**Background**
A moulding company needs a plastic injection mould with its base for a nylon (PA6) housing. The housing is 60 x 40 x 47 mm outside, shrinkage allowance included, with 2 mm walls and roof, 1 degree of draft and an open underside. One long wall has an 18 x 8 mm window, 4 mm above the rim. A small tool room will build about 20 moulds of this frame size a year. Its toolmakers work in ones: no dedicated tooling pays back, and one person fits each mould by hand.

**Goals**
- At least 200 housings an hour from one press.
- The window comes out finished, with no cutting afterwards.
- 40,000 shots between strip-downs, with wearing faces that can be replaced.
- Price of about EUR 16,000 a mould.

**Constraints**
- Horizontal press: 800 kN clamp, 27 kN ejector with a central M12 rod, 250 mm opening stroke, and a picker that takes out the shot. Its interlocked gates do the guarding.
- Shut thickness between the platens 280 to 370 mm.
- Everything but the hoses, lifting points included, within 280 mm wide and 420 mm high.
- Platen bore 100 H7. The nozzle has a 10 mm tip radius and a 2.5 mm bore, and reaches 34 mm past the platen. It is 55 mm across, and at most 28 mm over its last 8 mm.
- Toe clamps need ledges 25 mm thick and 25 mm deep on both long sides.
- Mass up to 150 kg, the hoist's limit. The mould hangs upright and must not open in the sling.
- Cavity pressure 60 MPa.
- Mould at 80 to 90 °C, heated and cooled by water through G1/4 connections, tight at 10 bar.

## Design

## What the housing and the press ask for

Two hundred housings an hour means 18 s each. The melt sees 40 x 60 mm per housing, so each one parts the halves with 2,400 mm² x 60 MPa = 144 kN. The window cannot leave with the opening stroke. Over its 8 mm height a 1 degree wall steps only 8 x tan 1° = 0.14 mm, too little for steel to pass through along the draw. Something must move sideways.

## Choosing the layout

| Question | Option | Result |
|---|---|---|
| Housings a shot | One | Needs an 18 s cycle; the sprue alone takes about 23 s to freeze (estimate) |
| | **Two in a row** | 36 s allowed; one side movement serves both |
| | Four, slides left and right | Housing 40, shut-off 25 and slide 64.5 a side make 259 mm; with ledges 309, over the 280 limit; a second slide also costs |
| Feed | Heated runner | Saves the sprue, but adds heaters and control against the price aim |
| | **Cold runner** | Plain steel; costs cooling time |
| Window | Hydraulic side core | Adds a cylinder, hoses and a sequence to control |
| | **Slide worked by the opening stroke** | No extra drive |
| Ejection | Stripper plate | Must carry or clear the slide, which sits at the parting |
| | **Pins under the roof** | Round holes only |

The price also decides the steel. Two 200 x 300 x 80 mm plates in tool steel would be 75 kg of it. Inserts cut from 95 x 210 mm blocks, 57 and 85 mm high, take 22 kg, and the plates can be C45.

## A short sprue for a deep nozzle

The locating ring has a long spigot that reaches through the top plate into the cavity plate and traps the sprue bush there. The nozzle's full 34 mm reach is used, and the sprue is 72 mm long. It grows from 3 mm to 6.8 mm at 3 degrees. With the seat at the platen face it would be 106 mm long and 8.6 mm at the root. Freezing time goes with diameter squared, so that is 1.6 times as long, about 37 s, and the output is lost.

A 6 mm runner feeds two gates 1.2 mm deep, 60% of the wall.

## Getting the window out

The slide carries two side cores and draws 5 mm, 3 mm more than the wall. Melt presses on each core's face round the window: (456 - 141) mm² x 60 MPa = 19 kN, so 38 kN in all. A heel block at 17 degrees holds that, with 0.04 mm of preload set by a ground shim.

The heel bears on a 17 mm wall of the cavity plate. The lever from the heel's middle to the pocket floor is 12 mm: 38,000 x 12 / (150 x 17² / 6) = 63 MPa from the melt alone. What the preload and the notch at the pocket floor add must be worked out before release.

On opening, two springs push the slide out after the heel: 214 N shut, 95 N out. Angle pins at 15 degrees are the back-up. Leaning less than the heel's face, they never drive the slide into it. The slide runs on two bronze wear plates, under two gibs, and a central key alone steers it.

## Closing on the right faces

The plates stay 1 mm apart, so the clamp force lands on the inserts: 800 kN over about 13,200 mm² is 61 MPa. Pillars enter their bushes 68 mm before shut, ahead of the 45 mm cores. One pillar stands 2 mm off, so the halves close one way only. Two taper locks do the final centring.

Behind the core insert 40 mm of plate spans 124 mm between the spacers. Two 25 mm support pillars stand under the housings. Their share of the clamp force is estimated at up to 80 kN each, or 227 MPa on the smallest end face.

## Air where the melt meets

The fronts should meet on the end wall far from the gate, about 29 mm above the rim (estimate). A vent at the parting alone would not reach that air. A 3 mm vent blade forms a strip of that wall and leaks air past 0.02 mm lands on both flanks.

## Pushing the housings off

The stroke is 55 mm for a 45 mm core. Eight 8 mm pins push the roofs. Stripping is estimated at 2 kN, which shears the roofs at 2,000 / (8 x π x 8 x 2) = 5 MPa. Four return springs add 4 x 9.4 N/mm x 60 mm = 2.3 kN.

If the press drives the set onto its stops with all 27 kN, the ejector plate bends between stops 250 mm apart. Even alone it sees 27,000 x 250 / 4 / (108 x 20² / 6) = 234 MPa, below the yield of C45 at about 305 MPa. The notch of the tapped hole, if loaded so at every shot, still needs a fatigue sum.

At 210 mm of opening, the pushed-out shot reaches 127 mm above the parting and needs 45 mm more to lift off the pins. That leaves 38 mm.

## Three water loops

One 7 mm loop circles both cavities, one climbs each core over a baffle, and one crosses the slide. Channels are drilled straight and plugged. O-rings seal the four passages from plate to insert. The plate connections sit in 23 mm recesses, inside the outline.

## Materials and making at 20 a year

Everything is cut from stock; no piece needs its own tooling.

| Pieces | Material | Process and what it asks |
|---|---|---|
| Clamp, cavity, core, ejector and retainer plates, spacers | C45 | Mill, grind parallel; round pocket corners |
| Cavity and core inserts | P20 | Mill, gun drill, erode, grind, polish; straight waterways |
| Vent blades | P20 | Wire cut, grind; one outline |
| Slide | P20, nitrided | Mill, grind; open guide faces |
| Side cores, heel block | H13, 52 and 50 HRC | Mill, harden, grind; holes made soft |
| Gibs, key | O1, 56 HRC | Mill, harden, grind |
| Wear plates | CuAl10 bronze | Mill, grind; sunk screw heads |
| Ring, support pillars, buttons, stops | C45 | Turn; heights ground, except the ring's |
| Heel shim; transport strap | C45; S235 | Laser; shim ground, strap painted |

Guide pillars, bushes, angle and return pins, taper locks, ejector pins, sprue bush, springs, screws, water fittings and M16 eyes are bought. That saves hardening and round grinding, and worn ones are replaced from a catalogue.

## Putting it together

1. Press the pillars into the core plate; fit O-rings and core insert.
2. Fit lock pins, wear plates, key, slide springs, slide, gibs and stop screws.
3. Add return springs, retainer, pins, ejector plate and stroke stops.
4. Close the box with the spacers and the bottom plate, which carries guides, buttons and support pillars.
5. Build the cavity plate with bushes, insert, vent blades, lock sockets, shim and heel. Close the halves, blue the shut-offs, and grind wear plates and shim to fit.
6. Fit angle pins, sprue bush, top plate and ring, then strap, nipples and eyes.

Hand fitting is thus kept to small pieces.

## Check against the brief

| Target | Verdict |
|---|---|
| 200 housings an hour | To be tested; a 30 s cycle (estimate) gives 240 |
| Finished window | Met in the layout: 5 mm draw for a 2 mm wall; flash to be tested |
| 40,000 shots between strip-downs | To be tested; wear plates, gibs and key unscrew |
| EUR 16,000 | Not costed; served by the cold runner, C45 plates and bought standards; hours and purchases must be priced before release |
| 800 kN clamp | Met: 300 kN from melt and 12 kN from the heel's slope |
| 27 kN ejector, M12 rod | Met in force and thread: about 4.3 kN needed, stripping estimated; M12 thread 13 mm deep; the ejector plate's fatigue at 27 kN a shot is open |
| 250 mm opening | Met: 210 mm |
| Thickness 280 to 370 mm | Met: 331 mm |
| 280 wide, 420 high | Met: 250 and 372 mm with the eye; the slide's nipples stay inside the clamp plates when drawn out |
| Platen bore, nozzle | Met: ring 99.94 mm; seat radius 11 mm, inlet 3 mm, 34 mm deep; 60 mm bore round the 55 mm body, 32 mm hole round the 28 mm tip |
| Ledges | Met: 25 x 25 mm |
| 150 kg | Met: 135 kg |
| Hangs without opening | Met: a strap, parked on the core plate, is swung up and screwed across the parting for lifting; even all 135 kg would put only 1,324 / (16 x 6) = 14 MPa in it |
| 60 MPa in the cavity | To be tested at the cavity's side walls and the support pillars; the heel's wall sees 63 MPa before preload, whose share is open |
| 80 to 90 °C, 10 bar | To be tested |

Trade-offs I accept, and one open point, the picker's move:
- The sprue root, not the housing, sets the cooling time.
- The vent's place rests on a coarse filling estimate; short shots must confirm it.
- The puller's hook holds the shot, so the picker must move it 2 mm sideways before lifting. This stays open until the buyer says whether it can.
- The angle pins alone draw a stuck slide 4.9 mm; the springs finish the stroke.
- Past the pillars only the tie bars guide the halves.

design.py (build123d, millimetres) builds the pieces and their assembly, and ends with product, the parts list, where each made piece names the folder of its shop programs. Its other words: bodies: what moves as one, the first standing still; joins: how the copies of a body hold; joints: a tree, each at 0 in the pose drawn; after: joints that move first; stops: copies that meet at the end of a range; followers: pushed along until they touch; springs: their two ends; order: each copy with the way it comes from, and how far; show: about six seconds of the product at work; comes_out: pulls right out; prop: only held or worked on; part_of: the larger machine; yearly: how many are made in a year; spec: the ratings, loads, sizes and flows of such a product. Part 1 of 2:

FILE: design.py
"""Two-plate cold-runner injection mould with a side slide: two nylon housings a shot."""
from math import cos, radians, sin, tan

from build123d import *


# Screws: pitch, tap drill, clearance hole, counterbore
METRIC = {5: (0.8, 4.2, 5.5, 10), 6: (1, 5, 6.6, 11), 8: (1.25, 6.8, 9, 14), 12: (1.75, 10.2, 13.5, 20), 16: (2, 14, 17.5, 26)}
SINK = {5: 5.5, 6: 7, 8: 9, 12: 13}  # counterbore depths
THREAD = {5: 9, 6: 11, 8: 14, 12: 22}  # blind thread depths
EYE_THREAD = {6: 14.5, 16: 31}  # for eye bolts with shanks of 13 and 27

# Fits; at fitting, the wear plates are ground to the slide's play, and the heel's shim to its preload
PLAY, GRIP = 0.03, 0.03  # off a running shaft, onto a pressed one
BUSH_PLAY = 0.05  # off a shaft in a pressed bush, whose bore closes by 0.02
SHY = 0.1  # room over trapped heads and return pins, so that they hold no plates apart
NECK_DEPTH, NECK_R = 0.5, 1  # relief at seating shoulders
GROOVE_W, GROOVE_DEPTH = 3, 0.5  # for grease, in the flat running faces

# Plates
WIDTH, LENGTH, PLATE_T, PLATE_GAP = 200, 300, 80, 1
CLAMP_W, CLAMP_T = 250, 25
SPACER_W, SPACER_H = 38, 120
SPACER_X = (WIDTH - SPACER_W) / 2
EJECTOR_W, EJECTOR_T, RETAINER_T = 120, 20, 15
PRY, PRY_DEPTH = 20, 5  # straight across the corners, clear of the guides
MAIN_X, MAIN_YS = 80, (-90, 0, 90)
HANDLING_M = 6  # thread for a small eye in each loose plate
KNOCKOUT_D = 35
ACCESS_D = 14  # through the ejector box, for the core insert's screws

# Transport strap: parked on the core plate, it is swung up and screwed to the cavity plate for lifting
STRAP_PITCH, STRAP_W, STRAP_T = 50, 25, 6

# Guide pillars and bushes, and the taper locks that centre the halves before the shut-offs meet
PILLAR_X, PILLAR_Y, PILLAR_D = 76, 127, 20
PILLAR_L, PILLAR_HEAD, PILLAR_OFFSET = 150, 25, 2  # one stands off, so the halves close one way only
BUSH_D, BUSH_L, BUSH_HEAD, HEAD_H = 30, 79, 35, 8
AIRWAY_W, AIRWAY_DEPTH = 10, 1
PILLAR_GROOVES = range(90, 140, 15)  # for grease
LOCK_D, LOCK_H, LOCK_FLOOR, LOCK_CONE, LOCK_CONE_H, LOCK_TAPER = 25, 16, 3, 17, 8, 3

# Locating ring (100 f8 for an H7 platen bore) and sprue bush (for an R10 nozzle with a 2.5 mm bore that reaches 34 past the platen)
RING_SEAT, RING_D, RING_H, RING_SUNK = 100, 99.94, 15, 5
RING_BORE, RING_FLOOR, RING_SCREW_X, SEAT_CHAMFER = 70, 4, 42.5, 1
SPIGOT_D, SPIGOT_L, SPIGOT_PLAY = 70, 26, 0.1  # under the ring: it centres in the cavity plate and traps the sprue bush
SPIGOT_BORE, NOZZLE_HOLE = 60, 32
SPRUE_COLLAR, SPRUE_COLLAR_H, SPRUE_SHANK = 38, 10, 20  # sunk in the cavity plate, for a short sprue
NOZZLE_R, NOZZLE_DEPTH, SPRUE_INLET, SPRUE_TAPER = 11, 3, 3, 3

# Inserts, and the housing as cut in the steel, shrinkage included
INSERT_W, INSERT_L, INSERT_X, INSERT_R, POCKET_R = 95, 210, 12.5, 11, 10.5
CORE_T, CAVITY_T, LEAD_IN = 40, 57, 1.5
PART_W, PART_L, CORE_H, PART_R, PART_EDGE, WALL, DRAFT = 40, 60, 45, 9, 3, 2, 1
PART_X, PART_Y = 10, 47
WINDOW_W, WINDOW_H, WINDOW_R, WINDOW_DRAFT = 18, 8, 2, 3  # the undercut
RUNNER_D, RUNNER_L, RUNNER_DEPTH, RUNNER_R = 6, 31, 4.5, 2
GATE_W, GATE_DEPTH, GATE_L = 2, 1.2, 12
VENT_W, VENT_DEPTH, VENT_LAND, VENT_RELIEF = 6, 0.02, 3, 0.5
VENT_X = 18.5  # where the melt meets itself, on the end wall far from the gate
# The vent blade forms that strip of wall, and lets the last air out at both flanks, at any height
BLADE_T, BLADE_IN, BLADE_OUT, BLADE_R, BLADE_PLAY = 3, 22, 34, 0.15, 0.01  # in and out from the housing's middle
BLADE_PAD, BLADE_RELIEF, BLADE_STEP, BLADE_LUG = 8, 1.5, 0.3, 4

# Slide and its guides
SLIDE_W, SLIDE_L, SLIDE_T, FOOT_W, FOOT_T = 190, 64.5, 25, 200, 10
SLIDE_RISE, TRAVEL, CAM_ANGLE, HEEL_ANGLE = 20, 5, 15, 17
RELIEF, FLANK_PLAY = 0.5, 0.1  # round the slide and beside the gibs: the key alone guides it sideways
GIB_W, GIB_T = 20, SLIDE_T - FOOT_T
GIB_L, GIB_CHAMFER, GIB_SCREWS = 40, 0.6, [(-11, 2.5), (11, 2.5)]  # their seats end short of the spring pockets
KEY_W, KEY_GROOVE = 15, 5
WEAR_SIZE, WEAR_T, WEAR_X, WEAR_Y, SMALL_R = 50, 5, -67, 70, 6
WEAR_SCREWS = [(-15, 0), (15, 0)]  # of the key too
WEAR_GROOVES = [((-u, -19), (u, 19)) for u in (-19, 0, 19)]  # greased through the angle pins' holes
GIB_GROOVES = [((u, -GIB_W / 2), (u, -6)) for u in (-12, 0, 12)]
KEY_NOTCH_X, KEY_NOTCH_H = 5, 4  # greased through the open end of the key's groove
STOP_X, STOP_Y, STOP_SLOT, STOP_HEAD = -94, 35, 11, 10
RUN_OUT = 2  # plain hole under the stop screws, so that their heads seat
CAM_D, CAM_HOLE, CAM_HEAD, CAM_HEAD_H, CAM_SEAT, CAM_X, CAM_Y = 12, 13, 17, 12, 40, -54, 61  # CAM_X at the slide's top
CAM_TIP, CAM_LEAD, CAM_LEAD_ANGLE = 5, 3, 60  # cones on the pin and at its hole's mouth
HEEL_X, HEEL_BACK, HEEL_L, HEEL_H = -72, -83, 150, 20  # HEEL_X at the parting
HEEL_SCREWS = [(7, -60), (7, 60)]
HEEL_GROOVES = [((u, -70), (u, 70)) for u in (-4, 4)]
PRELOAD, SHIM_W, SHIM_T = 0.04, 17, 2  # of the heel on the slide; 0.1 more shim adds 0.03
SIDE_W, SIDE_H, SIDE_TAPER, SIDE_R, DOWEL_D, DOWEL_L, DOWEL_Y = 30, 16, 5, 2, 4, 12, 9
SOLE_GAP = 0.015  # a side core's sole runs clear of the parting face, and vents it
KICK_D, KICK_FITTED, KICK_Y = 10, 29, 78  # slide springs, 38 free

# Ejector set
BUTTON_H, RETURN_D, GUIDE_D = 5, 14, 12
BUTTON_D, BUTTON_SHANK, BUTTON_L, RETURN_HEAD = 20, 8, 12, 19
SPRING_OD, SPRING_ID, SPRING_WIRE, SPRING_PITCH = 30, 15, 3.2, 8.3
SPRING_POCKET_D, SPRING_POCKET = 32, 65  # the springs are 150 free
LIMIT_D, LIMIT_H = 25, 25
GUIDE_HEAD, GUIDE_ENTRY, SLEEVE_D, SLEEVE_COLLAR, COLLAR_H = 16, 10, 18, 22, 5
PIN_D, PIN_HEAD, PIN_LAND, PULLER_D, PULLER_HEAD, PULLER_FLATS = 8, 14, 20, 8, 14, 10
HOOK = [(-4, -6), (1, -6), (-1, -11), (4, -12)]  # the puller's Z, from the parting
SUPPORT_D = 25
ROD_M, ROD_THREAD, ROD_DRILL = 12, 13, 16  # for the ejector rod of the press, which pulls the set home too

# Water: G1/4 ports, M8x1 plugs, R3/8 baffles
PORT_D, PORT_PITCH, PORT_DRILL, PORT_DEPTH = 13.157, 1.337, 11.8, 13
RECESS_D, RECESS_DEPTH, RECESS_CHAMFER = 25, 23, 1
CAVITY_PORT_Y, CAVITY_PORT_Z, CORE_PORT_Z, SLIDE_PORT_Y = 30, 65, -50, 75
NIPPLE_L, NIPPLE_D, NIPPLE_NECK, NIPPLE_LIP, NIPPLE_BORE = 16.5, 14, 12, 4.5, 7.5
NIPPLE_HEX, NIPPLE_HEX_L, NIPPLE_THREAD = 14, 7, 10
WATER_D, PLUG_D, PLUG_L, PLUG_SPOT = 7, 8, 8, 10
PLUG_SUNK, PLUG_SPARE = 2, 3  # room before and behind a taper plug
PLUG_MOUTH, BAFFLE_MOUTH, PORT_MOUTH = (9, 4.5), (18, 4.5), (14, 2)  # counterbores for the thick ends of the taper threads
LOOP_IN, LOOP_OUT, LOOP_Y, CAVITY_LOOP_Z, CORE_LOOP_Z, SLIDE_CROSS = -22, 42, 88, 28, -20, -10
WELL_D, WELL_DEPTH, BAFFLE_D, BAFFLE_PLUG, BAFFLE_L, BAFFLE_T = 15, 72, 16.662, 10, 64, 1.5
SEAL_D, SEAL_DEPTH = 16, 1.6  # for O-rings 12 x 2

# Lifting eyes
EYE_M = 16
EYE_OD, EYE_WIRE, EYE_CENTRE, EYE_COLLAR, EYE_COLLAR_H, EYE_CONE_H, EYE_SHANK = 70, 14, 36.5, 35, 2, 16, 27


def corners(x, y):
    return [(-x, -y), (x, -y), (x, y), (-x, y)]


def pair(x, y):
    return [(x, -y), (x, y)]


def span(left, right, length):
    return ((left + right) / 2, 0), right - left, length, POCKET_R


# Places in plan
MAIN_SCREWS = [(side * MAIN_X, side * y) for side in (-1, 1) for y in MAIN_YS]
PILLARS = [(x - PILLAR_OFFSET * (x > 0 and y > 0), y) for x, y in corners(PILLAR_X, PILLAR_Y)]
RING_SCREWS = [(-RING_SCREW_X, 0), (RING_SCREW_X, 0)]
RETURNS, LIMITS, GUIDES, EJECTOR_SCREWS = corners(40, 126), pair(0, 125), corners(43, 100), corners(50, 140)
PARTS, INSERT_SCREWS = pair(PART_X, PART_Y), corners(22, 93)
PINS = [(x + u, y + v) for x, y in PARTS for u, v in corners(10, 20.5)]
BUTTONS = RETURNS + corners(30, 22) + pair(PART_X, 72)  # under the return pins and among the ejector pins
LOCKS = pair(0, 128)
CENTRE = [(0, 0)]

# Worked out
PART_H = CORE_H + WALL
PLUG_DEPTH, BAFFLE_DEPTH = PLUG_SUNK + PLUG_L + PLUG_SPARE, PLUG_SUNK + BAFFLE_PLUG + PLUG_SPARE
Z_EJECTOR = CLAMP_T + BUTTON_H
Z_RETAINER = Z_EJECTOR + EJECTOR_T
Z_SPRING = Z_RETAINER + RETAINER_T
Z_CORE = CLAMP_T + SPACER_H
Z_PARTING = Z_CORE + PLATE_T
Z_CAVITY = Z_PARTING + PLATE_GAP
Z_TOP = Z_CAVITY + PLATE_T
Z_RING = Z_TOP + CLAMP_T - RING_SUNK
STROKE = Z_CORE - Z_SPRING - LIMIT_H
DAYLIGHT = 210  # opening that frees the ejected shot
SPRING_FITTED = Z_CORE + SPRING_POCKET - Z_SPRING
RETURN_L, GUIDE_L = Z_CAVITY - Z_RETAINER - SHY, Z_CORE + GUIDE_ENTRY
SPRUE_L = Z_RING - SPIGOT_L - Z_PARTING
SPRUE_SUNK = Z_TOP - Z_PARTING - SPRUE_L
SPRUE_OUTLET = SPRUE_INLET + 2 * (SPRUE_L - NOZZLE_DEPTH) * tan(radians(SPRUE_TAPER / 2))
FRONT, FAR = INSERT_X - INSERT_W / 2, INSERT_X + INSERT_W / 2  # the inserts' sides; the slide shuts on the first
WAY_DEPTH, WEAR_DEPTH, KEY_H = SLIDE_T + RELIEF, SLIDE_T + WEAR_T, WEAR_T + KEY_GROOVE - RELIEF
GIB_X, GIB_Y = FRONT - SLIDE_L + GIB_L / 2, (SLIDE_W + GIB_W) / 2
GIB_PLACES = [(GIB_X + u, side * (GIB_Y + v)) for side in (-1, 1) for u, v in GIB_SCREWS]
WEAR_PLACES = [(x + u, y + v) for x, y in pair(WEAR_X, WEAR_Y) for u, v in WEAR_SCREWS]
KEY_PLACES = [(WEAR_X + u, v) for u, v in WEAR_SCREWS]
HEEL_PLACES = [(HEEL_BACK + u, v) for u, v in HEEL_SCREWS]
SLOT_END = STOP_X + STOP_HEAD / 2 + TRAVEL - FRONT
HEEL_SLOPE = tan(radians(HEEL_ANGLE))
CAM_WAY = (-sin(radians(CAM_ANGLE)), 0, -cos(radians(CAM_ANGLE)))
CAM_DROP = Z_TOP - Z_PARTING - SLIDE_RISE
CAM_TOPS = pair(CAM_X + CAM_DROP * tan(radians(CAM_ANGLE)), CAM_Y)
CAM_IDLE = (CAM_HOLE - CAM_D + PLAY) / 2 / tan(radians(CAM_ANGLE))  # the pin draws out so far before it bears
CAM_L = int(CAM_DROP / cos(radians(CAM_ANGLE)) + CAM_LEAD + CAM_IDLE + TRAVEL / sin(radians(CAM_ANGLE)) + CAM_TIP)
CAM_MOUTH = CAM_HOLE + 2 * CAM_LEAD * tan(radians(CAM_LEAD_ANGLE / 2))
BLADE_SLOTS, BLADE_LUGS = pair(VENT_X, PART_Y + (BLADE_IN + BLADE_OUT) / 2), pair(VENT_X, PART_Y + BLADE_OUT + 1)
KEY_NOTCHES = corners(KEY_NOTCH_X, (KEY_W + GROOVE_W) / 2 - GROOVE_DEPTH)
STRAP_HOLES = [(0, 0), (0, STRAP_PITCH)]
STRAP_PARKED = [(WIDTH / 2, y, -STRAP_PITCH / 2) for _, y in STRAP_HOLES]
STRAP_LOCKED = (WIDTH / 2, 0, STRAP_PITCH / 2 - PLATE_GAP)

# Pockets: centre, width, length, corner radius
INSERT_POCKET = span(FRONT, FAR, INSERT_L)
INSERT_OUTLINE = ((INSERT_X, 0), INSERT_W - PLAY, INSERT_L - PLAY, INSERT_R)
SLIDE_WAY = span(-WIDTH / 2 - INSERT_R, FRONT + INSERT_R, FOOT_W + 2 * RELIEF)
GIB_SEAT = span(-WIDTH / 2 - INSERT_R, GIB_X + GIB_L / 2 + INSERT_R, SLIDE_W + 2 * GIB_W)
HEEL_POCKET = span(HEEL_BACK, FRONT + 2 * INSERT_R, INSERT_L)
PULLER_POCKET = ((0, 0), PULLER_HEAD + 5, PULLER_FLATS + SHY, 4)  # it keeps the hook facing one way

UP, DOWN, RIGHT, LEFT, BACK, FORE = (0, 0, 1), (0, 0, -1), (1, 0, 0), (-1, 0, 0), (0, 1, 0), (0, -1, 0)
STAND, HANG = (Align.CENTER, Align.CENTER, Align.MIN), (Align.CENTER, Align.CENTER, Align.MAX)

# Plugged waterways: mouth, direction, depth
CAVITY_WAYS = [((LOOP_IN, -INSERT_L / 2, CAVITY_LOOP_Z), BACK, INSERT_L / 2 - CAVITY_PORT_Y + WATER_D / 2),
               ((LOOP_IN, INSERT_L / 2, CAVITY_LOOP_Z), FORE, INSERT_L / 2 - CAVITY_PORT_Y + WATER_D / 2),
               ((LOOP_OUT, INSERT_L / 2, CAVITY_LOOP_Z), FORE, INSERT_L / 2 + LOOP_Y + WATER_D / 2),
               *[((x, y, CAVITY_LOOP_Z), LEFT, FAR - LOOP_IN + WATER_D / 2) for x, y in pair(FAR, LOOP_Y)]]
CORE_WAYS = [((LOOP_OUT, INSERT_L / 2, CORE_LOOP_Z), FORE, INSERT_L / 2 + PART_Y + WATER_D / 2),
             *[((x, y, CORE_LOOP_Z), LEFT, FAR - LOOP_IN + WATER_D / 2) for x, y in pair(FAR, PART_Y)]]
SLIDE_WAYS = [((SLIDE_CROSS, SLIDE_W / 2 - 1, -SLIDE_T / 2), FORE, SLIDE_W / 2 - 1 + SLIDE_PORT_Y + WATER_D / 2)]


def at(z, points):
    return [(x, y, z) for x, y in points]


CAVITY_PORTS = at(CAVITY_PORT_Z, pair(-WIDTH / 2, CAVITY_PORT_Y))
CORE_PORTS = at(CORE_PORT_Z, pair(-WIDTH / 2, PART_Y))
SLIDE_PORTS = at(-SLIDE_T / 2, pair(-SLIDE_L, SLIDE_PORT_Y))
SIDE_DOWELS = [(0, y + v, SIDE_H / 2) for _, y in PARTS for v in (-DOWEL_Y, DOWEL_Y)]
SIDE_GRIP = 21  # of the screws that hold the side cores


# Features
def facing(point, way):
    return Plane(point, z_dir=way).location


def holes(mouths, way, *steps):
    """Stepped holes; each step is a diameter and its depth from the mouth."""
    with Locations(*[facing(mouth, way) for mouth in mouths]):
        for d, depth in steps:
            Cylinder(d / 2, depth, align=STAND, mode=Mode.SUBTRACT)


def reamed(d, depth):
    return (d, depth), (d - 0.2, depth + 1)


def drill_depth(m, depths=THREAD):
    return depths[m] + 2 * METRIC[m][0]


def tapped(mouths, way, m, depths=THREAD):
    holes(mouths, way, (m, depths[m]), (METRIC[m][1], drill_depth(m, depths)))


def counterbored(mouths, way, m, through):
    holes(mouths, way, (METRIC[m][2], through), (METRIC[m][3], SINK[m]))


def chamfered(mouths, way, d, depth, size):
    holes(mouths, way, (d, depth))
    with Locations(*[facing(mouth, way) for mouth in mouths]):
        Cone(d / 2 + size, d / 2, size, align=STAND, mode=Mode.SUBTRACT)


def ports(mouths, reach, recess=0):
    holes(mouths, RIGHT, (PORT_MOUTH[0], recess + PORT_MOUTH[1]), (PORT_D, recess + PORT_DEPTH), (PORT_DRILL, recess + PORT_DEPTH + 3),
          (WATER_D, reach + WATER_D / 2))
    if recess:
        chamfered(mouths, RIGHT, RECESS_D, recess, RECESS_CHAMFER)


def waterways(ways):
    for mouth, way, depth in ways:
        holes([mouth], way, (WATER_D, depth), (PLUG_D, PLUG_DEPTH), PLUG_MOUTH)


def prism(centre, width, length, radius, z, height):
    with BuildPart() as body:
        with BuildSketch(Plane.XY.offset(z)), Locations(centre):
            RectangleRounded(width, length, radius)
        extrude(amount=height)
    return body.part


def pocket(*sizes):
    add(prism(*sizes), mode=Mode.SUBTRACT)


def pry_slots(points, z):
    with BuildSketch(Plane.XY.offset(z)) as slots, Locations(*points):
        RegularPolygon(PRY, 4)
    extrude(slots.sketch, amount=-PRY_DEPTH, mode=Mode.SUBTRACT)


def grease_grooves(face, lines):
    with BuildSketch(face) as grooves:
        for start, end in lines:
            SlotCenterPoint((Vector(start) + Vector(end)) / 2, end, GROOVE_W)
    extrude(grooves.sketch, amount=GROOVE_DEPTH, both=True, mode=Mode.SUBTRACT)


def turned(profile, bore=0, necks=()):
    """A piece revolved about z from its outline of (diameter, z); a round groove begins at each point of necks."""
    with BuildPart() as piece:
        with BuildSketch(Plane.XZ):
            Polygon((bore / 2, profile[0][1]), *[(d / 2, z) for d, z in profile], (bore / 2, profile[-1][1]), align=None)
            for d, z in necks:
                with Locations((d / 2 - NECK_DEPTH + NECK_R, z + NECK_R)):
                    Circle(NECK_R, mode=Mode.SUBTRACT)
        revolve(axis=Axis.Z)
    return piece.part


# The room that the melt fills
def housing_form(inset, height):
    with BuildPart() as form:
        with BuildSketch():
            RectangleRounded(PART_W - 2 * inset, PART_L - 2 * inset, PART_R - inset)
        extrude(amount=height, taper=DRAFT)
        fillet(form.edges().group_by(Axis.Z)[-1], PART_EDGE - inset)
    return form.part


def runner_form():
    with BuildPart() as form:
        with BuildSketch():
            SlotOverall(RUNNER_L, RUNNER_D, rotation=90)
        extrude(amount=-RUNNER_DEPTH)
        fillet(form.edges().group_by(Axis.Z)[0], RUNNER_R)
    return form.part


def gate_form():
    with BuildPart() as form:
        with BuildSketch(), Locations(*pair(0, PART_Y - PART_L / 2)):
            SlotOverall(GATE_L, GATE_W, rotation=90)
        extrude(amount=GATE_DEPTH)
    return form.part


def sprue_form(shrunk=0):
    return turned([(SPRUE_OUTLET - shrunk, 0), (SPRUE_INLET - shrunk, SPRUE_L - NOZZLE_DEPTH)])


def slug_form():
    with BuildPart() as form:
        with BuildSketch(Plane.XZ):
            Polygon(*HOOK, (PULLER_D / 2, 0), (-PULLER_D / 2, 0), align=None)
        extrude(amount=PULLER_D / 2, both=True)
    return form.part


# Fixed half
def make_top_plate():
    with BuildPart() as plate:
        Box(CLAMP_W, LENGTH, CLAMP_T, align=STAND)
        counterbored(at(CLAMP_T, MAIN_SCREWS), DOWN, 12, CLAMP_T)
        chamfered(at(CLAMP_T, CENTRE), DOWN, RING_SEAT, RING_SUNK, SEAT_CHAMFER)
        holes(at(CLAMP_T, CENTRE), DOWN, (SPIGOT_D + 1, CLAMP_T))
        tapped(at(CLAMP_T - RING_SUNK, RING_SCREWS), DOWN, 6)
        tapped([(0, -LENGTH / 2, CLAMP_T / 2)], BACK, HANDLING_M, EYE_THREAD)
    return plate.part


RING_PROFILE = [(SPIGOT_D - 2, -SPIGOT_L), (SPIGOT_D - SPIGOT_PLAY, LEAD_IN - SPIGOT_L), (SPIGOT_D - SPIGOT_PLAY, 0), (RING_D - 1, 0),
                (RING_D, 0.5), (RING_D, RING_H - 0.5), (RING_D - 1, RING_H)]


def make_locating_ring():
    height = RING_H + SPIGOT_L
    with BuildPart() as ring:
        add(turned(RING_PROFILE, NOZZLE_HOLE))
        holes(at(RING_H, CENTRE), DOWN, (RING_BORE, RING_H - RING_FLOOR), (SPIGOT_BORE, height - RING_FLOOR))
        counterbored(at(RING_H, RING_SCREWS), DOWN, 6, RING_H)
    return ring.part


def make_cavity_plate():
    floor = CAVITY_T - PLATE_GAP
    with BuildPart() as plate:
        Box(WIDTH, LENGTH, PLATE_T, align=STAND)
        pocket(*INSERT_POCKET, 0, floor)
        pocket(*HEEL_POCKET, 0, HEEL_H + SHIM_T)
        pry_slots(corners(WIDTH / 2, LENGTH / 2), PLATE_T)
        with Locations(*[(x, y * LENGTH / 2 / PILLAR_Y, PLATE_T) for x, y in PILLARS]):  # airways from the bushes
            Box(AIRWAY_W, LENGTH - 2 * PILLAR_Y, AIRWAY_DEPTH, align=HANG, mode=Mode.SUBTRACT)
        holes(at(PLATE_T, PILLARS), DOWN, (BUSH_D, PLATE_T), (BUSH_HEAD + 1, HEAD_H))
        holes(at(PLATE_T, CENTRE), DOWN, (SPIGOT_D, SPRUE_SUNK + RELIEF), (SPRUE_COLLAR + 1, SPRUE_SUNK + SPRUE_COLLAR_H), (SPRUE_SHANK + 1, PLATE_T))
        holes(at(0, LOCKS), UP, (LOCK_D, LOCK_H))
        tapped(at(LOCK_H, LOCKS), UP, 5)
        tapped([STRAP_LOCKED], LEFT, 8)
        tapped(at(PLATE_T, MAIN_SCREWS), DOWN, 12)
        counterbored(at(PLATE_T, INSERT_SCREWS), DOWN, 8, PLATE_T)
        counterbored(at(PLATE_T, HEEL_PLACES), DOWN, 6, PLATE_T)
        with Locations(*[Location(top, (0, CAM_ANGLE, 0)) for top in at(PLATE_T, CAM_TOPS)]):
            CounterBoreHole(CAM_D / 2, (CAM_HEAD + 1) / 2, CAM_HEAD_H, PLATE_T)
        ports(CAVITY_PORTS, WIDTH / 2 + LOOP_IN, RECESS_DEPTH)
        holes(at(floor, pair(LOOP_IN, CAVITY_PORT_Y)), UP, (WATER_D, CAVITY_PORT_Z - floor + WATER_D / 2), (SEAL_D, SEAL_DEPTH))
        tapped([(0, -LENGTH / 2, PLATE_T / 2)], BACK, EYE_M, EYE_THREAD)
    return plate.part


SIDE_SECTION = [(-SIDE_W / 2, 0), (SIDE_W / 2, 0), (SIDE_W / 2 - SIDE_H * tan(radians(SIDE_TAPER)), SIDE_H),
                (SIDE_H * tan(radians(SIDE_TAPER)) - SIDE_W / 2, SIDE_H)]
SIDE_L = PART_X - PART_W / 2 - FRONT
VENT_L = INSERT_L / 2 - PART_Y - PART_L / 2


def side_section():
    with BuildSketch() as section:
        Polygon(*SIDE_SECTION, align=None)
        fillet(section.vertices().group_by(Axis.Y)[-1], SIDE_R)
    return section.sketch


def make_cavity_insert():
    with BuildPart() as insert:
        add(prism(*INSERT_OUTLINE, 0, CAVITY_T))
        chamfer(insert.edges().group_by(Axis.Z)[-1], LEAD_IN)
        with Locations(*PARTS):
            add(housing_form(0, PART_H), mode=Mode.SUBTRACT)
        with BuildSketch(Plane.YZ.offset(FRONT)), Locations((-PART_Y, 0), (PART_Y, 0)):  # shut-offs for the side cores
            add(side_section())
        extrude(amount=SIDE_L + WALL, mode=Mode.SUBTRACT)
        add(gate_form(), mode=Mode.SUBTRACT)
        for length, depth in ((VENT_L + VENT_W, VENT_DEPTH), (VENT_L - VENT_LAND, VENT_RELIEF)):
            with BuildSketch(), Locations(*pair(VENT_X, INSERT_L / 2)):
                SlotOverall(2 * length, VENT_W, rotation=90)
            extrude(amount=depth, mode=Mode.SUBTRACT)
        for centre in BLADE_SLOTS:
            pocket(centre, BLADE_T, BLADE_OUT - BLADE_IN, BLADE_R, 0, CAVITY_T)
        holes(at(CAVITY_T, BLADE_LUGS), DOWN, (2 * BLADE_LUG, BLADE_LUG))
        chamfered(at(CAVITY_T, CENTRE), DOWN, SPRUE_SHANK, CAVITY_T, LEAD_IN)
        tapped(at(CAVITY_T, INSERT_SCREWS), DOWN, 8)
        holes(at(CAVITY_T, pair(LOOP_IN, CAVITY_PORT_Y)), DOWN, (WATER_D, CAVITY_T - CAVITY_LOOP_Z + WATER_D / 2))
        waterways(CAVITY_WAYS)
    return insert.part


# Half of the blade's section: behind the lands it is narrower, and the air runs down there to the parting's vent.
BLADE_HALF = [(BLADE_T / 2 - BLADE_PLAY, BLADE_IN + BLADE_PLAY), (BLADE_T / 2 - BLADE_PLAY, BLADE_OUT - BLADE_RELIEF),
              (BLADE_T / 2 - BLADE_STEP, BLADE_OUT - BLADE_RELIEF), (BLADE_T / 2 - BLADE_STEP, BLADE_OUT + BLADE_LUG)]


def make_vent_blade():
    with BuildPart() as blade:
        with BuildSketch() as section:
            Polygon(*BLADE_HALF, *[(-x, y) for x, y in BLADE_HALF[::-1]], align=None)
            fillet(section.vertices().group_by(Axis.Y)[0], BLADE_R)
        extrude(amount=CAVITY_T)
        add(housing_form(0, PART_H), mode=Mode.SUBTRACT)
        with Locations((0, BLADE_OUT + BLADE_LUG, 0)):
            Box(BLADE_T, 2 * BLADE_LUG, CAVITY_T - BLADE_LUG, align=STAND, mode=Mode.SUBTRACT)
        with Locations(*[(side * (BLADE_T - VENT_DEPTH), BLADE_IN, BLADE_PAD) for side in (-1, 1)]):  # the lands
            Box(BLADE_T, BLADE_OUT, CAVITY_T - 2 * BLADE_PAD, align=STAND, mode=Mode.SUBTRACT)
    return blade.part


HEEL_TIP = HEEL_X - HEEL_BACK + PLATE_GAP * HEEL_SLOPE + PRELOAD
HEEL_MIDDLE = (HEEL_TIP + HEEL_H / 2 * HEEL_SLOPE, 0, HEEL_H / 2)


def make_heel_block():
    with BuildPart() as heel:
        with BuildSketch(Plane.XZ):
            Polygon((0, 0), (HEEL_TIP, 0), (HEEL_TIP + HEEL_H * HEEL_SLOPE, HEEL_H), (0, HEEL_H), align=None)
        extrude(amount=HEEL_L / 2, both=True)
        tapped(at(HEEL_H, HEEL_SCREWS), DOWN, 6)
        grease_grooves(Plane(Location(HEEL_MIDDLE, (0, 90 + HEEL_ANGLE, 0))), HEEL_GROOVES)
    return heel.part


def make_heel_shim():
    with BuildPart() as shim:
        Box(SHIM_W, HEEL_L, SHIM_T, align=(Align.MIN, Align.CENTER, Align.MIN))
        holes(at(0, HEEL_SCREWS), UP, (METRIC[6][2], SHIM_T))
    return shim.part


# Moving half
def make_core_plate():
    with BuildPart() as plate:
        Box(WIDTH, LENGTH, PLATE_T, align=HANG)
        pocket(*INSERT_POCKET, 0, -CORE_T)
        pocket(*SLIDE_WAY, 0, -WAY_DEPTH)
        pocket(*GIB_SEAT, 0, -GIB_T)
        with BuildSketch():
            with Locations(*pair(WEAR_X, WEAR_Y)):
                RectangleRounded(WEAR_SIZE, WEAR_SIZE, SMALL_R)
            with Locations((WEAR_X, 0)):
                RectangleRounded(WEAR_SIZE, KEY_W, SMALL_R)
        extrude(amount=-WEAR_DEPTH, mode=Mode.SUBTRACT)
        pry_slots(corners(WIDTH / 2, LENGTH / 2), 0)
        tapped(at(-GIB_T, GIB_PLACES) + at(-WAY_DEPTH, pair(STOP_X, STOP_Y)), DOWN, 6)
        holes(at(-WAY_DEPTH, pair(STOP_X, STOP_Y)), DOWN, (METRIC[6][2], RUN_OUT))
        tapped(at(-WEAR_DEPTH, WEAR_PLACES + KEY_PLACES), DOWN, 5)
        holes(at(0, LOCKS), DOWN, (LOCK_D, LOCK_H))
        tapped(at(-LOCK_H, LOCKS), DOWN, 5)
        tapped(STRAP_PARKED, LEFT, 8)
        holes(at(-PLATE_T, PILLARS), UP, (PILLAR_D, PLATE_T), (PILLAR_HEAD + 1, HEAD_H))
        holes(at(-PLATE_T, RETURNS), UP, (RETURN_D, PLATE_T), (SPRING_POCKET_D, SPRING_POCKET))
        holes(at(-PLATE_T, GUIDES), UP, *reamed(GUIDE_D, GUIDE_ENTRY + 2))
        holes(at(-PLATE_T, PINS), UP, (PIN_D + 1, PLATE_T))
        holes(at(-PLATE_T, CENTRE), UP, (PULLER_D + 1, PLATE_T))
        tapped(at(-PLATE_T, MAIN_SCREWS), UP, 12)
        counterbored(at(-PLATE_T, INSERT_SCREWS), UP, 8, PLATE_T)
        ports(CORE_PORTS, WIDTH / 2 + LOOP_IN, RECESS_DEPTH)
        holes(at(-CORE_T, pair(LOOP_IN, PART_Y)), DOWN, (WATER_D, -CORE_PORT_Z - CORE_T + WATER_D / 2), (SEAL_D, SEAL_DEPTH))
        tapped([(0, -LENGTH / 2, -PLATE_T / 2)], BACK, EYE_M, EYE_THREAD)
    return plate.part


def make_core_insert():
    height = CORE_T + CORE_H
    with BuildPart() as insert:
        add(prism(*INSERT_OUTLINE, 0, -CORE_T))
        chamfer(insert.edges().group_by(Axis.Z)[0], LEAD_IN)
        with Locations(*PARTS):
            add(housing_form(WALL, CORE_H))
        add(runner_form(), mode=Mode.SUBTRACT)
        holes(at(-CORE_T, PINS), UP, (PIN_D, height), (PIN_D + 1, height - PIN_LAND))
        holes(at(-CORE_T, CENTRE), UP, (PULLER_D, CORE_T))
        tapped(at(-CORE_T, INSERT_SCREWS), UP, 8)
        holes(at(-CORE_T, PARTS), UP, (WELL_D, WELL_DEPTH), (BAFFLE_D, BAFFLE_DEPTH), BAFFLE_MOUTH)
        holes(at(-CORE_T, pair(LOOP_IN, PART_Y)), UP, (WATER_D, CORE_T + CORE_LOOP_Z + WATER_D / 2))
        waterways(CORE_WAYS)
        holes(at(-SLIDE_T / 2, pair(FRONT, KICK_Y)), RIGHT, (KICK_D, KICK_FITTED))
    return insert.part


def make_transport_strap():
    with BuildPart() as strap:
        with BuildSketch():
            SlotCenterPoint((0, STRAP_PITCH / 2), STRAP_HOLES[1], STRAP_W)
        extrude(amount=STRAP_T)
        holes(at(0, STRAP_HOLES), UP, (METRIC[8][2], STRAP_T))
    return strap.part


def make_slide():
    heel = HEEL_X - FRONT
    with BuildPart() as slide:
        with BuildSketch(Plane.XZ):
            Polygon((0, -SLIDE_T), (0, SLIDE_RISE), (heel + SLIDE_RISE * HEEL_SLOPE, SLIDE_RISE), (heel, 0),
                    (-SLIDE_L, 0), (-SLIDE_L, -SLIDE_T), align=None)
        extrude(amount=SLIDE_W / 2 - FLANK_PLAY, both=True)
        with Locations((-SLIDE_L / 2, 0, -SLIDE_T)):
            Box(SLIDE_L, FOOT_W, FOOT_T - PLAY, align=STAND)
            Box(SLIDE_L, KEY_W, KEY_GROOVE, align=STAND, mode=Mode.SUBTRACT)
        with BuildSketch(), Locations(*pair(-SLIDE_L, STOP_Y)):  # the slots' ends meet the stop screws
            SlotOverall(2 * (SLIDE_L + SLOT_END), STOP_SLOT)
        extrude(amount=-SLIDE_T, mode=Mode.SUBTRACT)
        with Locations(*[Location(mouth, (0, CAM_ANGLE, 0)) for mouth in at(SLIDE_RISE, pair(CAM_X - FRONT, CAM_Y))]):
            Hole(CAM_HOLE / 2)
            Cone(CAM_HOLE / 2, CAM_MOUTH - CAM_HOLE / 2, 2 * CAM_LEAD, mode=Mode.SUBTRACT)
        holes(at(SIDE_H / 2, pair(-SLIDE_L, PART_Y)), RIGHT, (METRIC[6][2], SLIDE_L), (METRIC[6][3], SLIDE_L - SIDE_GRIP))
        holes(SIDE_DOWELS, LEFT, *reamed(DOWEL_D, DOWEL_L / 2 + 1))
        ports(SLIDE_PORTS, SLIDE_L + SLIDE_CROSS)
        waterways(SLIDE_WAYS)
        holes([SLIDE_WAYS[0][0]], BACK, (PLUG_SPOT, FOOT_W - SLIDE_W))
    return slide.part


def make_side_core():
    def wall(x):
        return Plane((x, 0, 0), z_dir=(cos(radians(DRAFT)), 0, -sin(radians(DRAFT))))

    with BuildPart() as core:
        with BuildSketch(Plane.YZ):
            add(side_section())
        extrude(amount=SIDE_L + WALL)
        split(bisect_by=wall(SIDE_L), keep=Keep.BOTTOM)
        with BuildSketch(Plane.YZ.offset(SIDE_L)), Locations((0, SIDE_H / 2)):
            RectangleRounded(WINDOW_W, WINDOW_H, WINDOW_R)
        extrude(amount=2 * WALL, taper=WINDOW_DRAFT)
        split(bisect_by=wall(SIDE_L + WALL), keep=Keep.BOTTOM)
        split(bisect_by=Plane.XY.offset(SOLE_GAP))
        tapped([(0, 0, SIDE_H / 2)], RIGHT, 6)
        holes(at(SIDE_H / 2, pair(0, DOWEL_Y)), RIGHT, *reamed(DOWEL_D, DOWEL_L / 2 + 1))
    return core.part


def make_gib():
    with BuildPart() as gib:
        Box(GIB_L, GIB_W, GIB_T, align=HANG)
        chamfer(gib.edges().group_by(Axis.Z)[0], GIB_CHAMFER)
        counterbored(at(0, GIB_SCREWS), DOWN, 6, GIB_T)
        grease_grooves(Plane.XY.offset(-GIB_T), GIB_GROOVES)
    return gib.part


WEAR_OUTLINE = ((0, 0), WEAR_SIZE - 0.2, WEAR_SIZE - 0.2, SMALL_R)
KEY_OUTLINE = ((0, 0), WEAR_SIZE - 0.2, KEY_W - PLAY, SMALL_R)
COUNTERSINK, COUNTERSUNK = 12, 0.4  # for ISO 10642 M5, its head under the running face


def make_wear_plate():
    with BuildPart() as plate:
        add(prism(*WEAR_OUTLINE, 0, WEAR_T))
        with Locations(*at(WEAR_T, WEAR_SCREWS)):
            CounterSinkHole(METRIC[5][2] / 2, COUNTERSINK / 2, counter_sink_angle=90)
        grease_grooves(Plane.XY.offset(WEAR_T), WEAR_GROOVES)
    return plate.part


def make_centre_key():
    with BuildPart() as key:
        add(prism(*KEY_OUTLINE, 0, KEY_H))
        counterbored(at(KEY_H, WEAR_SCREWS), DOWN, 5, KEY_H)
        holes(at(KEY_H, KEY_NOTCHES), DOWN, (GROOVE_W, KEY_NOTCH_H))
    return key.part


SPACER_HOLES = [(MAIN_X - SPACER_X, y) for y in MAIN_YS]


def make_spacer():
    with BuildPart() as spacer:
        Box(SPACER_W, LENGTH, SPACER_H, align=STAND)
        pry_slots(pair(SPACER_W / 2, LENGTH / 2), SPACER_H)
        holes(at(0, SPACER_HOLES), UP, (METRIC[12][2], SPACER_H))
        tapped([(0, -LENGTH / 2, SPACER_H / 2)], BACK, HANDLING_M, EYE_THREAD)
        tapped([(0, LENGTH / 2, SPACER_H / 2)], FORE, HANDLING_M, EYE_THREAD)
    return spacer.part


def make_bottom_plate():
    with BuildPart() as plate:
        Box(CLAMP_W, LENGTH, CLAMP_T, align=STAND)
        counterbored(at(0, MAIN_SCREWS), UP, 12, CLAMP_T)
        counterbored(at(0, PARTS), UP, 8, CLAMP_T)
        holes(at(0, CENTRE), UP, (KNOCKOUT_D, CLAMP_T))
        holes(at(0, GUIDES), UP, (GUIDE_D, CLAMP_T), (GUIDE_HEAD + 1, COLLAR_H))
        holes(at(0, BUTTONS), UP, (BUTTON_SHANK, CLAMP_T))
        holes(at(0, INSERT_SCREWS), UP, (ACCESS_D, CLAMP_T))
        tapped([(0, -LENGTH / 2, CLAMP_T / 2)], BACK, HANDLING_M, EYE_THREAD)
    return plate.part


def make_support_pillar():
    with BuildPart() as pillar:
        Cylinder(SUPPORT_D / 2, SPACER_H, align=STAND)
        chamfer(pillar.edges().filter_by(GeomType.CIRCLE), 1)
        tapped(at(0, CENTRE), UP, 8)
    return pillar.part


BUTTON_PROFILE = [(BUTTON_D - 1, 0), (BUTTON_D, 0.5), (BUTTON_D, BUTTON_H), (BUTTON_SHANK + GRIP, BUTTON_H),
                  (BUTTON_SHANK + GRIP, BUTTON_H + BUTTON_L - 1.5), (BUTTON_SHANK - 1, BUTTON_H + BUTTON_L)]


def make_rest_button():
    return turned(BUTTON_PROFILE, necks=[BUTTON_PROFILE[3]])  # the shank's knurl is left out


# Ejector set
def make_ejector_plate():
    with BuildPart() as plate:
        Box(EJECTOR_W, LENGTH, EJECTOR_T, align=STAND)
        counterbored(at(0, EJECTOR_SCREWS + LIMITS), UP, 8, EJECTOR_T)
        holes(at(0, GUIDES), UP, (SLEEVE_D, EJECTOR_T))
        holes(at(0, PARTS), UP, (SUPPORT_D + 2, EJECTOR_T))
        holes(at(0, INSERT_SCREWS), UP, (ACCESS_D, EJECTOR_T))
        holes(at(0, CENTRE), UP, (ROD_M, ROD_THREAD), (METRIC[ROD_M][1], ROD_DRILL))
        tapped([(0, -LENGTH / 2, EJECTOR_T / 2)], BACK, HANDLING_M, EYE_THREAD)
    return plate.part


# Heads that the retainer traps: places, hole, counterbore, depth
RETAINED = [(RETURNS, RETURN_D + 0.5, RETURN_HEAD + 1, HEAD_H + SHY), (PINS, PIN_D + 0.5, PIN_HEAD + 1, COLLAR_H + SHY)]


def make_retainer_plate():
    with BuildPart() as plate:
        Box(EJECTOR_W, LENGTH, RETAINER_T, align=STAND)
        for places, d, head, depth in RETAINED:
            holes(at(0, places), UP, (d, RETAINER_T), (head, depth))
        pocket(*PULLER_POCKET, 0, COLLAR_H + SHY)
        holes(at(0, CENTRE), UP, (PULLER_D + 0.5, RETAINER_T))
        holes(at(0, GUIDES), UP, (SLEEVE_D, RETAINER_T), (SLEEVE_COLLAR + 1, COLLAR_H + SHY))
        holes(at(0, PARTS), UP, (SUPPORT_D + 2, RETAINER_T))
        holes(at(0, INSERT_SCREWS), UP, (ACCESS_D, RETAINER_T))
        holes(at(0, LIMITS), UP, (METRIC[8][2], RETAINER_T))
        holes(at(0, EJECTOR_SCREWS), UP, (8, RETAINER_T))
        tapped([(0, -LENGTH / 2, RETAINER_T / 2)], BACK, HANDLING_M, EYE_THREAD)
    return plate.part


def make_stroke_stop():
    with BuildPart() as stop:
        Cylinder(LIMIT_D / 2, LIMIT_H, align=STAND)
        chamfer(stop.edges().filter_by(GeomType.CIRCLE), 1)
        Hole(8 / 2)
    return stop.part


# Bought parts
# The press seat stops short of the plate's thin wall beside the gibs.
PILLAR_PROFILE = [(PILLAR_HEAD, SHY), (PILLAR_HEAD, HEAD_H), (PILLAR_D + GRIP, HEAD_H), (PILLAR_D + GRIP, PLATE_T - GIB_T - 3),
                  (PILLAR_D - BUSH_PLAY, PLATE_T - GIB_T), (PILLAR_D - BUSH_PLAY, PILLAR_L - 6), (PILLAR_D - 3, PILLAR_L)]


def make_guide_pillar():
    return turned(PILLAR_PROFILE, necks=[PILLAR_PROFILE[2], *[(PILLAR_D, z) for z in PILLAR_GROOVES]])


BUSH_PROFILE = [(BUSH_HEAD, SHY), (BUSH_HEAD, HEAD_H), (BUSH_D + GRIP, HEAD_H), (BUSH_D + GRIP, BUSH_L - 2), (BUSH_D - 1, BUSH_L)]


def make_guide_bush():
    with BuildPart() as bush:
        add(turned(BUSH_PROFILE, PILLAR_D, necks=[BUSH_PROFILE[2]]))
        chamfer(bush.edges().group_by(Axis.Z)[-1].sort_by(SortBy.RADIUS)[0], 1)
    return bush.part


def lock_cone(height):
    return turned([(LOCK_CONE, 0), (LOCK_CONE - 2 * height * tan(radians(LOCK_TAPER)), height)])


def make_lock_socket():
    with BuildPart() as socket:
        add(turned([(LOCK_D - PLAY / 2, PLATE_GAP), (LOCK_D - PLAY / 2, PLATE_GAP + LOCK_H)], METRIC[5][2]))
        add(lock_cone(LOCK_CONE_H + RELIEF), mode=Mode.SUBTRACT)
        holes(at(PLATE_GAP, CENTRE), UP, (METRIC[5][3], LOCK_H - LOCK_FLOOR))
    return socket.part


def make_lock_pin():
    with BuildPart() as pin:
        Cylinder((LOCK_D - PLAY / 2) / 2, LOCK_H, align=HANG)
        add(lock_cone(LOCK_CONE_H))
        with Locations((0, 0, LOCK_CONE_H)):
            CounterBoreHole(METRIC[5][2] / 2, METRIC[5][3] / 2, LOCK_CONE_H + LOCK_H - LOCK_FLOOR)
    return pin.part


# The head is coned at the pin's angle, so that the top plate backs it along a line.
CAM_CONE = CAM_HEAD / 4 * tan(radians(CAM_ANGLE))
CAM_PROFILE = [(CAM_HEAD / 2, SHY + CAM_CONE), (CAM_HEAD, SHY + 2 * CAM_CONE), (CAM_HEAD, CAM_HEAD_H), (CAM_D + GRIP, CAM_HEAD_H),
               (CAM_D + GRIP, CAM_SEAT), (CAM_D - PLAY, CAM_SEAT + 1), (CAM_D - PLAY, CAM_L - CAM_TIP), (CAM_D - 4, CAM_L)]


def make_angle_pin():
    return turned(CAM_PROFILE, necks=[CAM_PROFILE[3]])


SPRUE_PROFILE = [(SPRUE_SHANK - PLAY, 0), (SPRUE_SHANK - PLAY, SPRUE_L - SPRUE_COLLAR_H), (SPRUE_COLLAR, SPRUE_L - SPRUE_COLLAR_H),
                 (SPRUE_COLLAR, SPRUE_L)]


def make_sprue_bush():
    with BuildPart() as bush:
        add(turned(SPRUE_PROFILE, SPRUE_INLET))
        add(sprue_form(), mode=Mode.SUBTRACT)
        with Locations((0, 0, SPRUE_L - NOZZLE_DEPTH + NOZZLE_R)):
            Sphere(NOZZLE_R, mode=Mode.SUBTRACT)
    return bush.part


RETURN_PROFILE = [(RETURN_HEAD, 0), (RETURN_HEAD, HEAD_H), (RETURN_D - PLAY, HEAD_H), (RETURN_D - PLAY, RETURN_L - 0.5), (RETURN_D - 1, RETURN_L)]


def make_return_pin():
    return turned(RETURN_PROFILE, necks=[RETURN_PROFILE[2]])


GUIDE_PROFILE = [(GUIDE_HEAD, SHY), (GUIDE_HEAD, COLLAR_H), (GUIDE_D + GRIP, COLLAR_H), (GUIDE_D + GRIP, CLAMP_T),
                 (GUIDE_D - BUSH_PLAY, CLAMP_T + 1), (GUIDE_D - BUSH_PLAY, GUIDE_L - 3), (GUIDE_D - 2, GUIDE_L)]


def make_ejector_guide():
    return turned(GUIDE_PROFILE, necks=[GUIDE_PROFILE[2]])


SLEEVE_PROFILE = [(SLEEVE_D - 1, 1 - EJECTOR_T), (SLEEVE_D + GRIP, 2.5 - EJECTOR_T), (SLEEVE_D + GRIP, 0), (SLEEVE_COLLAR, 0), (SLEEVE_COLLAR, COLLAR_H),
                  (SLEEVE_D - PLAY, COLLAR_H), (SLEEVE_D - PLAY, RETAINER_T - 2.5), (SLEEVE_D - 1, RETAINER_T - 1)]


def make_ejector_bush():
    return turned(SLEEVE_PROFILE, GUIDE_D)


def make_ejector_pin(d=PIN_D, head=PIN_HEAD, length=Z_PARTING + CORE_H - Z_RETAINER):
    return turned([(head, 0), (head, COLLAR_H), (d - PLAY, COLLAR_H), (d - PLAY, length)])  # g6 in H7, drawn with the usual play


def make_sprue_puller():
    with BuildPart() as puller:
        add(make_ejector_pin(PULLER_D, PULLER_HEAD, Z_PARTING - Z_RETAINER))
        with Locations(*pair(0, PULLER_FLATS)):
            Box(PULLER_HEAD, PULLER_FLATS, COLLAR_H, align=STAND, mode=Mode.SUBTRACT)
        with Locations((0, 0, Z_PARTING - Z_RETAINER)):
            add(slug_form(), mode=Mode.SUBTRACT)
    return puller.part


def make_return_spring():
    radius, width = (SPRING_OD + SPRING_ID) / 4, (SPRING_OD - SPRING_ID) / 2
    with BuildPart() as spring:
        with BuildLine():
            Helix(SPRING_PITCH, SPRING_FITTED - SPRING_WIRE - 0.4, radius, center=(0, 0, SPRING_WIRE / 2 + 0.2))
        with BuildSketch(Plane.XZ), Locations((radius, SPRING_WIRE / 2 + 0.2)):
            Rectangle(width - 0.2, SPRING_WIRE)
        sweep(is_frenet=True)
        with Locations((0, 0, 0), (0, 0, SPRING_FITTED - SPRING_WIRE / 2)):  # closed and ground ends
            add(turned([(SPRING_OD, 0), (SPRING_OD, SPRING_WIRE / 2)], SPRING_ID))
    return spring.part


def make_slide_spring():
    return turned([(0.96 * KICK_D, 0), (0.96 * KICK_D, KICK_FITTED)], 0.53 * KICK_D)


def hexagon(flats, z, height):
    with BuildPart() as body:
        with BuildSketch(Plane.XY.offset(z)):
            RegularPolygon(flats / 2, 6, major_radius=False)
        extrude(amount=height)
    return body.part


def make_cap_screw(m, length):
    head, key = {5: (8.5, 4), 6: (10, 5), 8: (13, 6), 12: (18, 10)}[m]
    with BuildPart() as screw:
        add(turned([(m, -length), (m, 0), (head, 0), (head, 0.9 * m), (head - 0.2 * m, m)]))
        add(hexagon(key, m, -m / 2), mode=Mode.SUBTRACT)
    return screw.part


def make_countersunk_screw():
    with BuildPart() as screw:
        add(turned([(5, -12), (5, -3.1), (11.2, 0)]))
        add(hexagon(3, 0, -2), mode=Mode.SUBTRACT)
    return screw.part


def make_dowel():
    return turned([(DOWEL_D, 0), (DOWEL_D, DOWEL_L)])


def make_plug():
    with BuildPart() as plug:
        Cylinder(PLUG_D / 2, PLUG_L, align=STAND)
        add(hexagon(4, 0, PLUG_L / 2), mode=Mode.SUBTRACT)
    return plug.part


def make_baffle():
    with BuildPart() as baffle:
        Cylinder(BAFFLE_D / 2, BAFFLE_PLUG, align=STAND)
        Box(BAFFLE_T, WELL_D - 0.2, BAFFLE_L, align=STAND)
        add(hexagon(8, 0, BAFFLE_PLUG / 2), mode=Mode.SUBTRACT)
    return baffle.part


def make_o_ring():
    with BuildPart() as ring:
        Torus(SEAL_D / 2 - 1, 1)
    return ring.part


def make_nipple():
    lip = NIPPLE_L - NIPPLE_LIP
    with BuildPart() as nipple:
        add(turned([(PORT_D, -NIPPLE_THREAD), (PORT_D, 0), (NIPPLE_NECK, 0), (NIPPLE_NECK, lip - 1), (NIPPLE_D, lip),
                    (NIPPLE_D, NIPPLE_L - 0.7), (NIPPLE_D - 1.4, NIPPLE_L)]))
        add(hexagon(NIPPLE_HEX, 0, NIPPLE_HEX_L))
        Hole(NIPPLE_BORE / 2)
    return nipple.part


def make_eye_bolt():
    with BuildPart() as eye:
        add(turned([(EYE_M, -EYE_SHANK), (EYE_M, 0), (EYE_COLLAR, 0), (EYE_COLLAR, EYE_COLLAR_H), (EYE_WIRE, EYE_COLLAR_H + EYE_CONE_H)]))
        with Locations(Location((0, 0, EYE_CENTRE), (90, 0, 0))):
            Torus((EYE_OD - EYE_WIRE) / 2, EYE_WIRE / 2)
    return eye.part


def make_shot():
    """What the mould works on: two housings on their runner and sprue"""
    with BuildPart() as shot:
        Cylinder((PULLER_D - PLAY) / 2, -HOOK[0][1], align=HANG)  # the cold slug, without its hook
        add([runner_form(), sprue_form(shrunk=0.1), gate_form()])
        with Locations(*PARTS):
            add(housing_form(0, PART_H))
            add(housing_form(WALL, CORE_H), mode=Mode.SUBTRACT)
        with Locations(*pair(FRONT, PART_Y)):
            add(make_side_core(), mode=Mode.SUBTRACT)
    return shot.part


def placed(piece, z, points=CENTRE, turn=(0, 0, 0)):
    return [Location((x, y, z), turn) * piece for x, y in points]


def plugged(plug, origin, ways):
    return [Location(origin) * facing(mouth, way) * Location((0, 0, PLUG_SUNK)) * plug for mouth, way, _ in ways]

if __name__ == "__main__":
    OVER, OUTWARD, INWARD = (180, 0, 0), (0, -90, 0), (0, 90, 0)
    spacer, gib, blade = make_spacer(), make_gib(), make_vent_blade()
    plug, seal, nipple, eye = make_plug(), make_o_ring(), make_nipple(), make_eye_bolt()
    assembly = Compound(children=[
        *placed(make_bottom_plate(), 0),  # Bottom plate
        Location((SPACER_X, 0, CLAMP_T)) * spacer,  # Spacer-1
        Location((-SPACER_X, 0, CLAMP_T), (0, 0, 180)) * spacer,  # Spacer-2
        *placed(make_cap_screw(12, 150), SINK[12], MAIN_SCREWS, OVER),  # Long screw
        *placed(make_support_pillar(), CLAMP_T, PARTS),  # Support pillar
        *placed(make_cap_screw(8, 25), SINK[8], PARTS, OVER),  # Support screw
        *placed(make_rest_button(), Z_EJECTOR, BUTTONS, OVER),  # Rest button
        *placed(make_ejector_guide(), 0, GUIDES),  # Ejector guide
        *placed(make_core_plate(), Z_PARTING),  # Core plate
        *placed(make_guide_pillar(), Z_CORE, PILLARS),  # Guide pillar
        *placed(make_core_insert(), Z_PARTING),  # Core insert
        *placed(make_cap_screw(8, 40), Z_CORE + SINK[8], INSERT_SCREWS, OVER),  # Core screw
        *placed(make_baffle(), Z_PARTING - CORE_T + PLUG_SUNK, PARTS),  # Baffle
        *plugged(plug, (0, 0, Z_PARTING), CORE_WAYS),  # Water plug
        *placed(seal, Z_PARTING - CORE_T - SEAL_DEPTH / 2, pair(LOOP_IN, PART_Y)),  # O-ring
        *placed(nipple, Z_PARTING + CORE_PORT_Z, pair(RECESS_DEPTH - WIDTH / 2, PART_Y), OUTWARD),  # Water nipple
        Location((0, -LENGTH / 2, Z_CORE + PLATE_T / 2), (90, 0, 0)) * eye,  # Eye bolt-1
        *placed(make_lock_pin(), Z_PARTING, LOCKS),  # Lock pin
        *placed(make_cap_screw(5, 10), Z_PARTING - LOCK_H + LOCK_FLOOR, LOCKS),  # Lock screw
        Location(Vector(STRAP_PARKED[0]) + (0, 0, Z_PARTING), INWARD) * make_transport_strap(),  # Transport strap-1
        *[Location((x + STRAP_T, y, Z_PARTING + z), INWARD) * make_cap_screw(8, 16) for x, y, z in STRAP_PARKED],  # Strap screw
        *placed(make_wear_plate(), Z_PARTING - WEAR_DEPTH, pair(WEAR_X, WEAR_Y)),  # Wear plate
        *placed(make_countersunk_screw(), Z_PARTING - SLIDE_T - COUNTERSUNK, WEAR_PLACES),  # Wear plate screw
        Location((WEAR_X, 0, Z_PARTING - WEAR_DEPTH)) * make_centre_key(),  # Centre key-1
        *placed(make_cap_screw(5, 10), Z_PARTING - WEAR_DEPTH + KEY_H - SINK[5], KEY_PLACES),  # Key screw
        Location((GIB_X, GIB_Y, Z_PARTING)) * gib,  # Gib-1
        Location((GIB_X, -GIB_Y, Z_PARTING), (0, 0, 180)) * gib,  # Gib-2
        *placed(make_cap_screw(6, 16), Z_PARTING - SINK[6], GIB_PLACES),  # Gib screw
        *placed(make_cap_screw(6, 8), Z_PARTING - WAY_DEPTH, pair(STOP_X, STOP_Y)),  # Stop screw
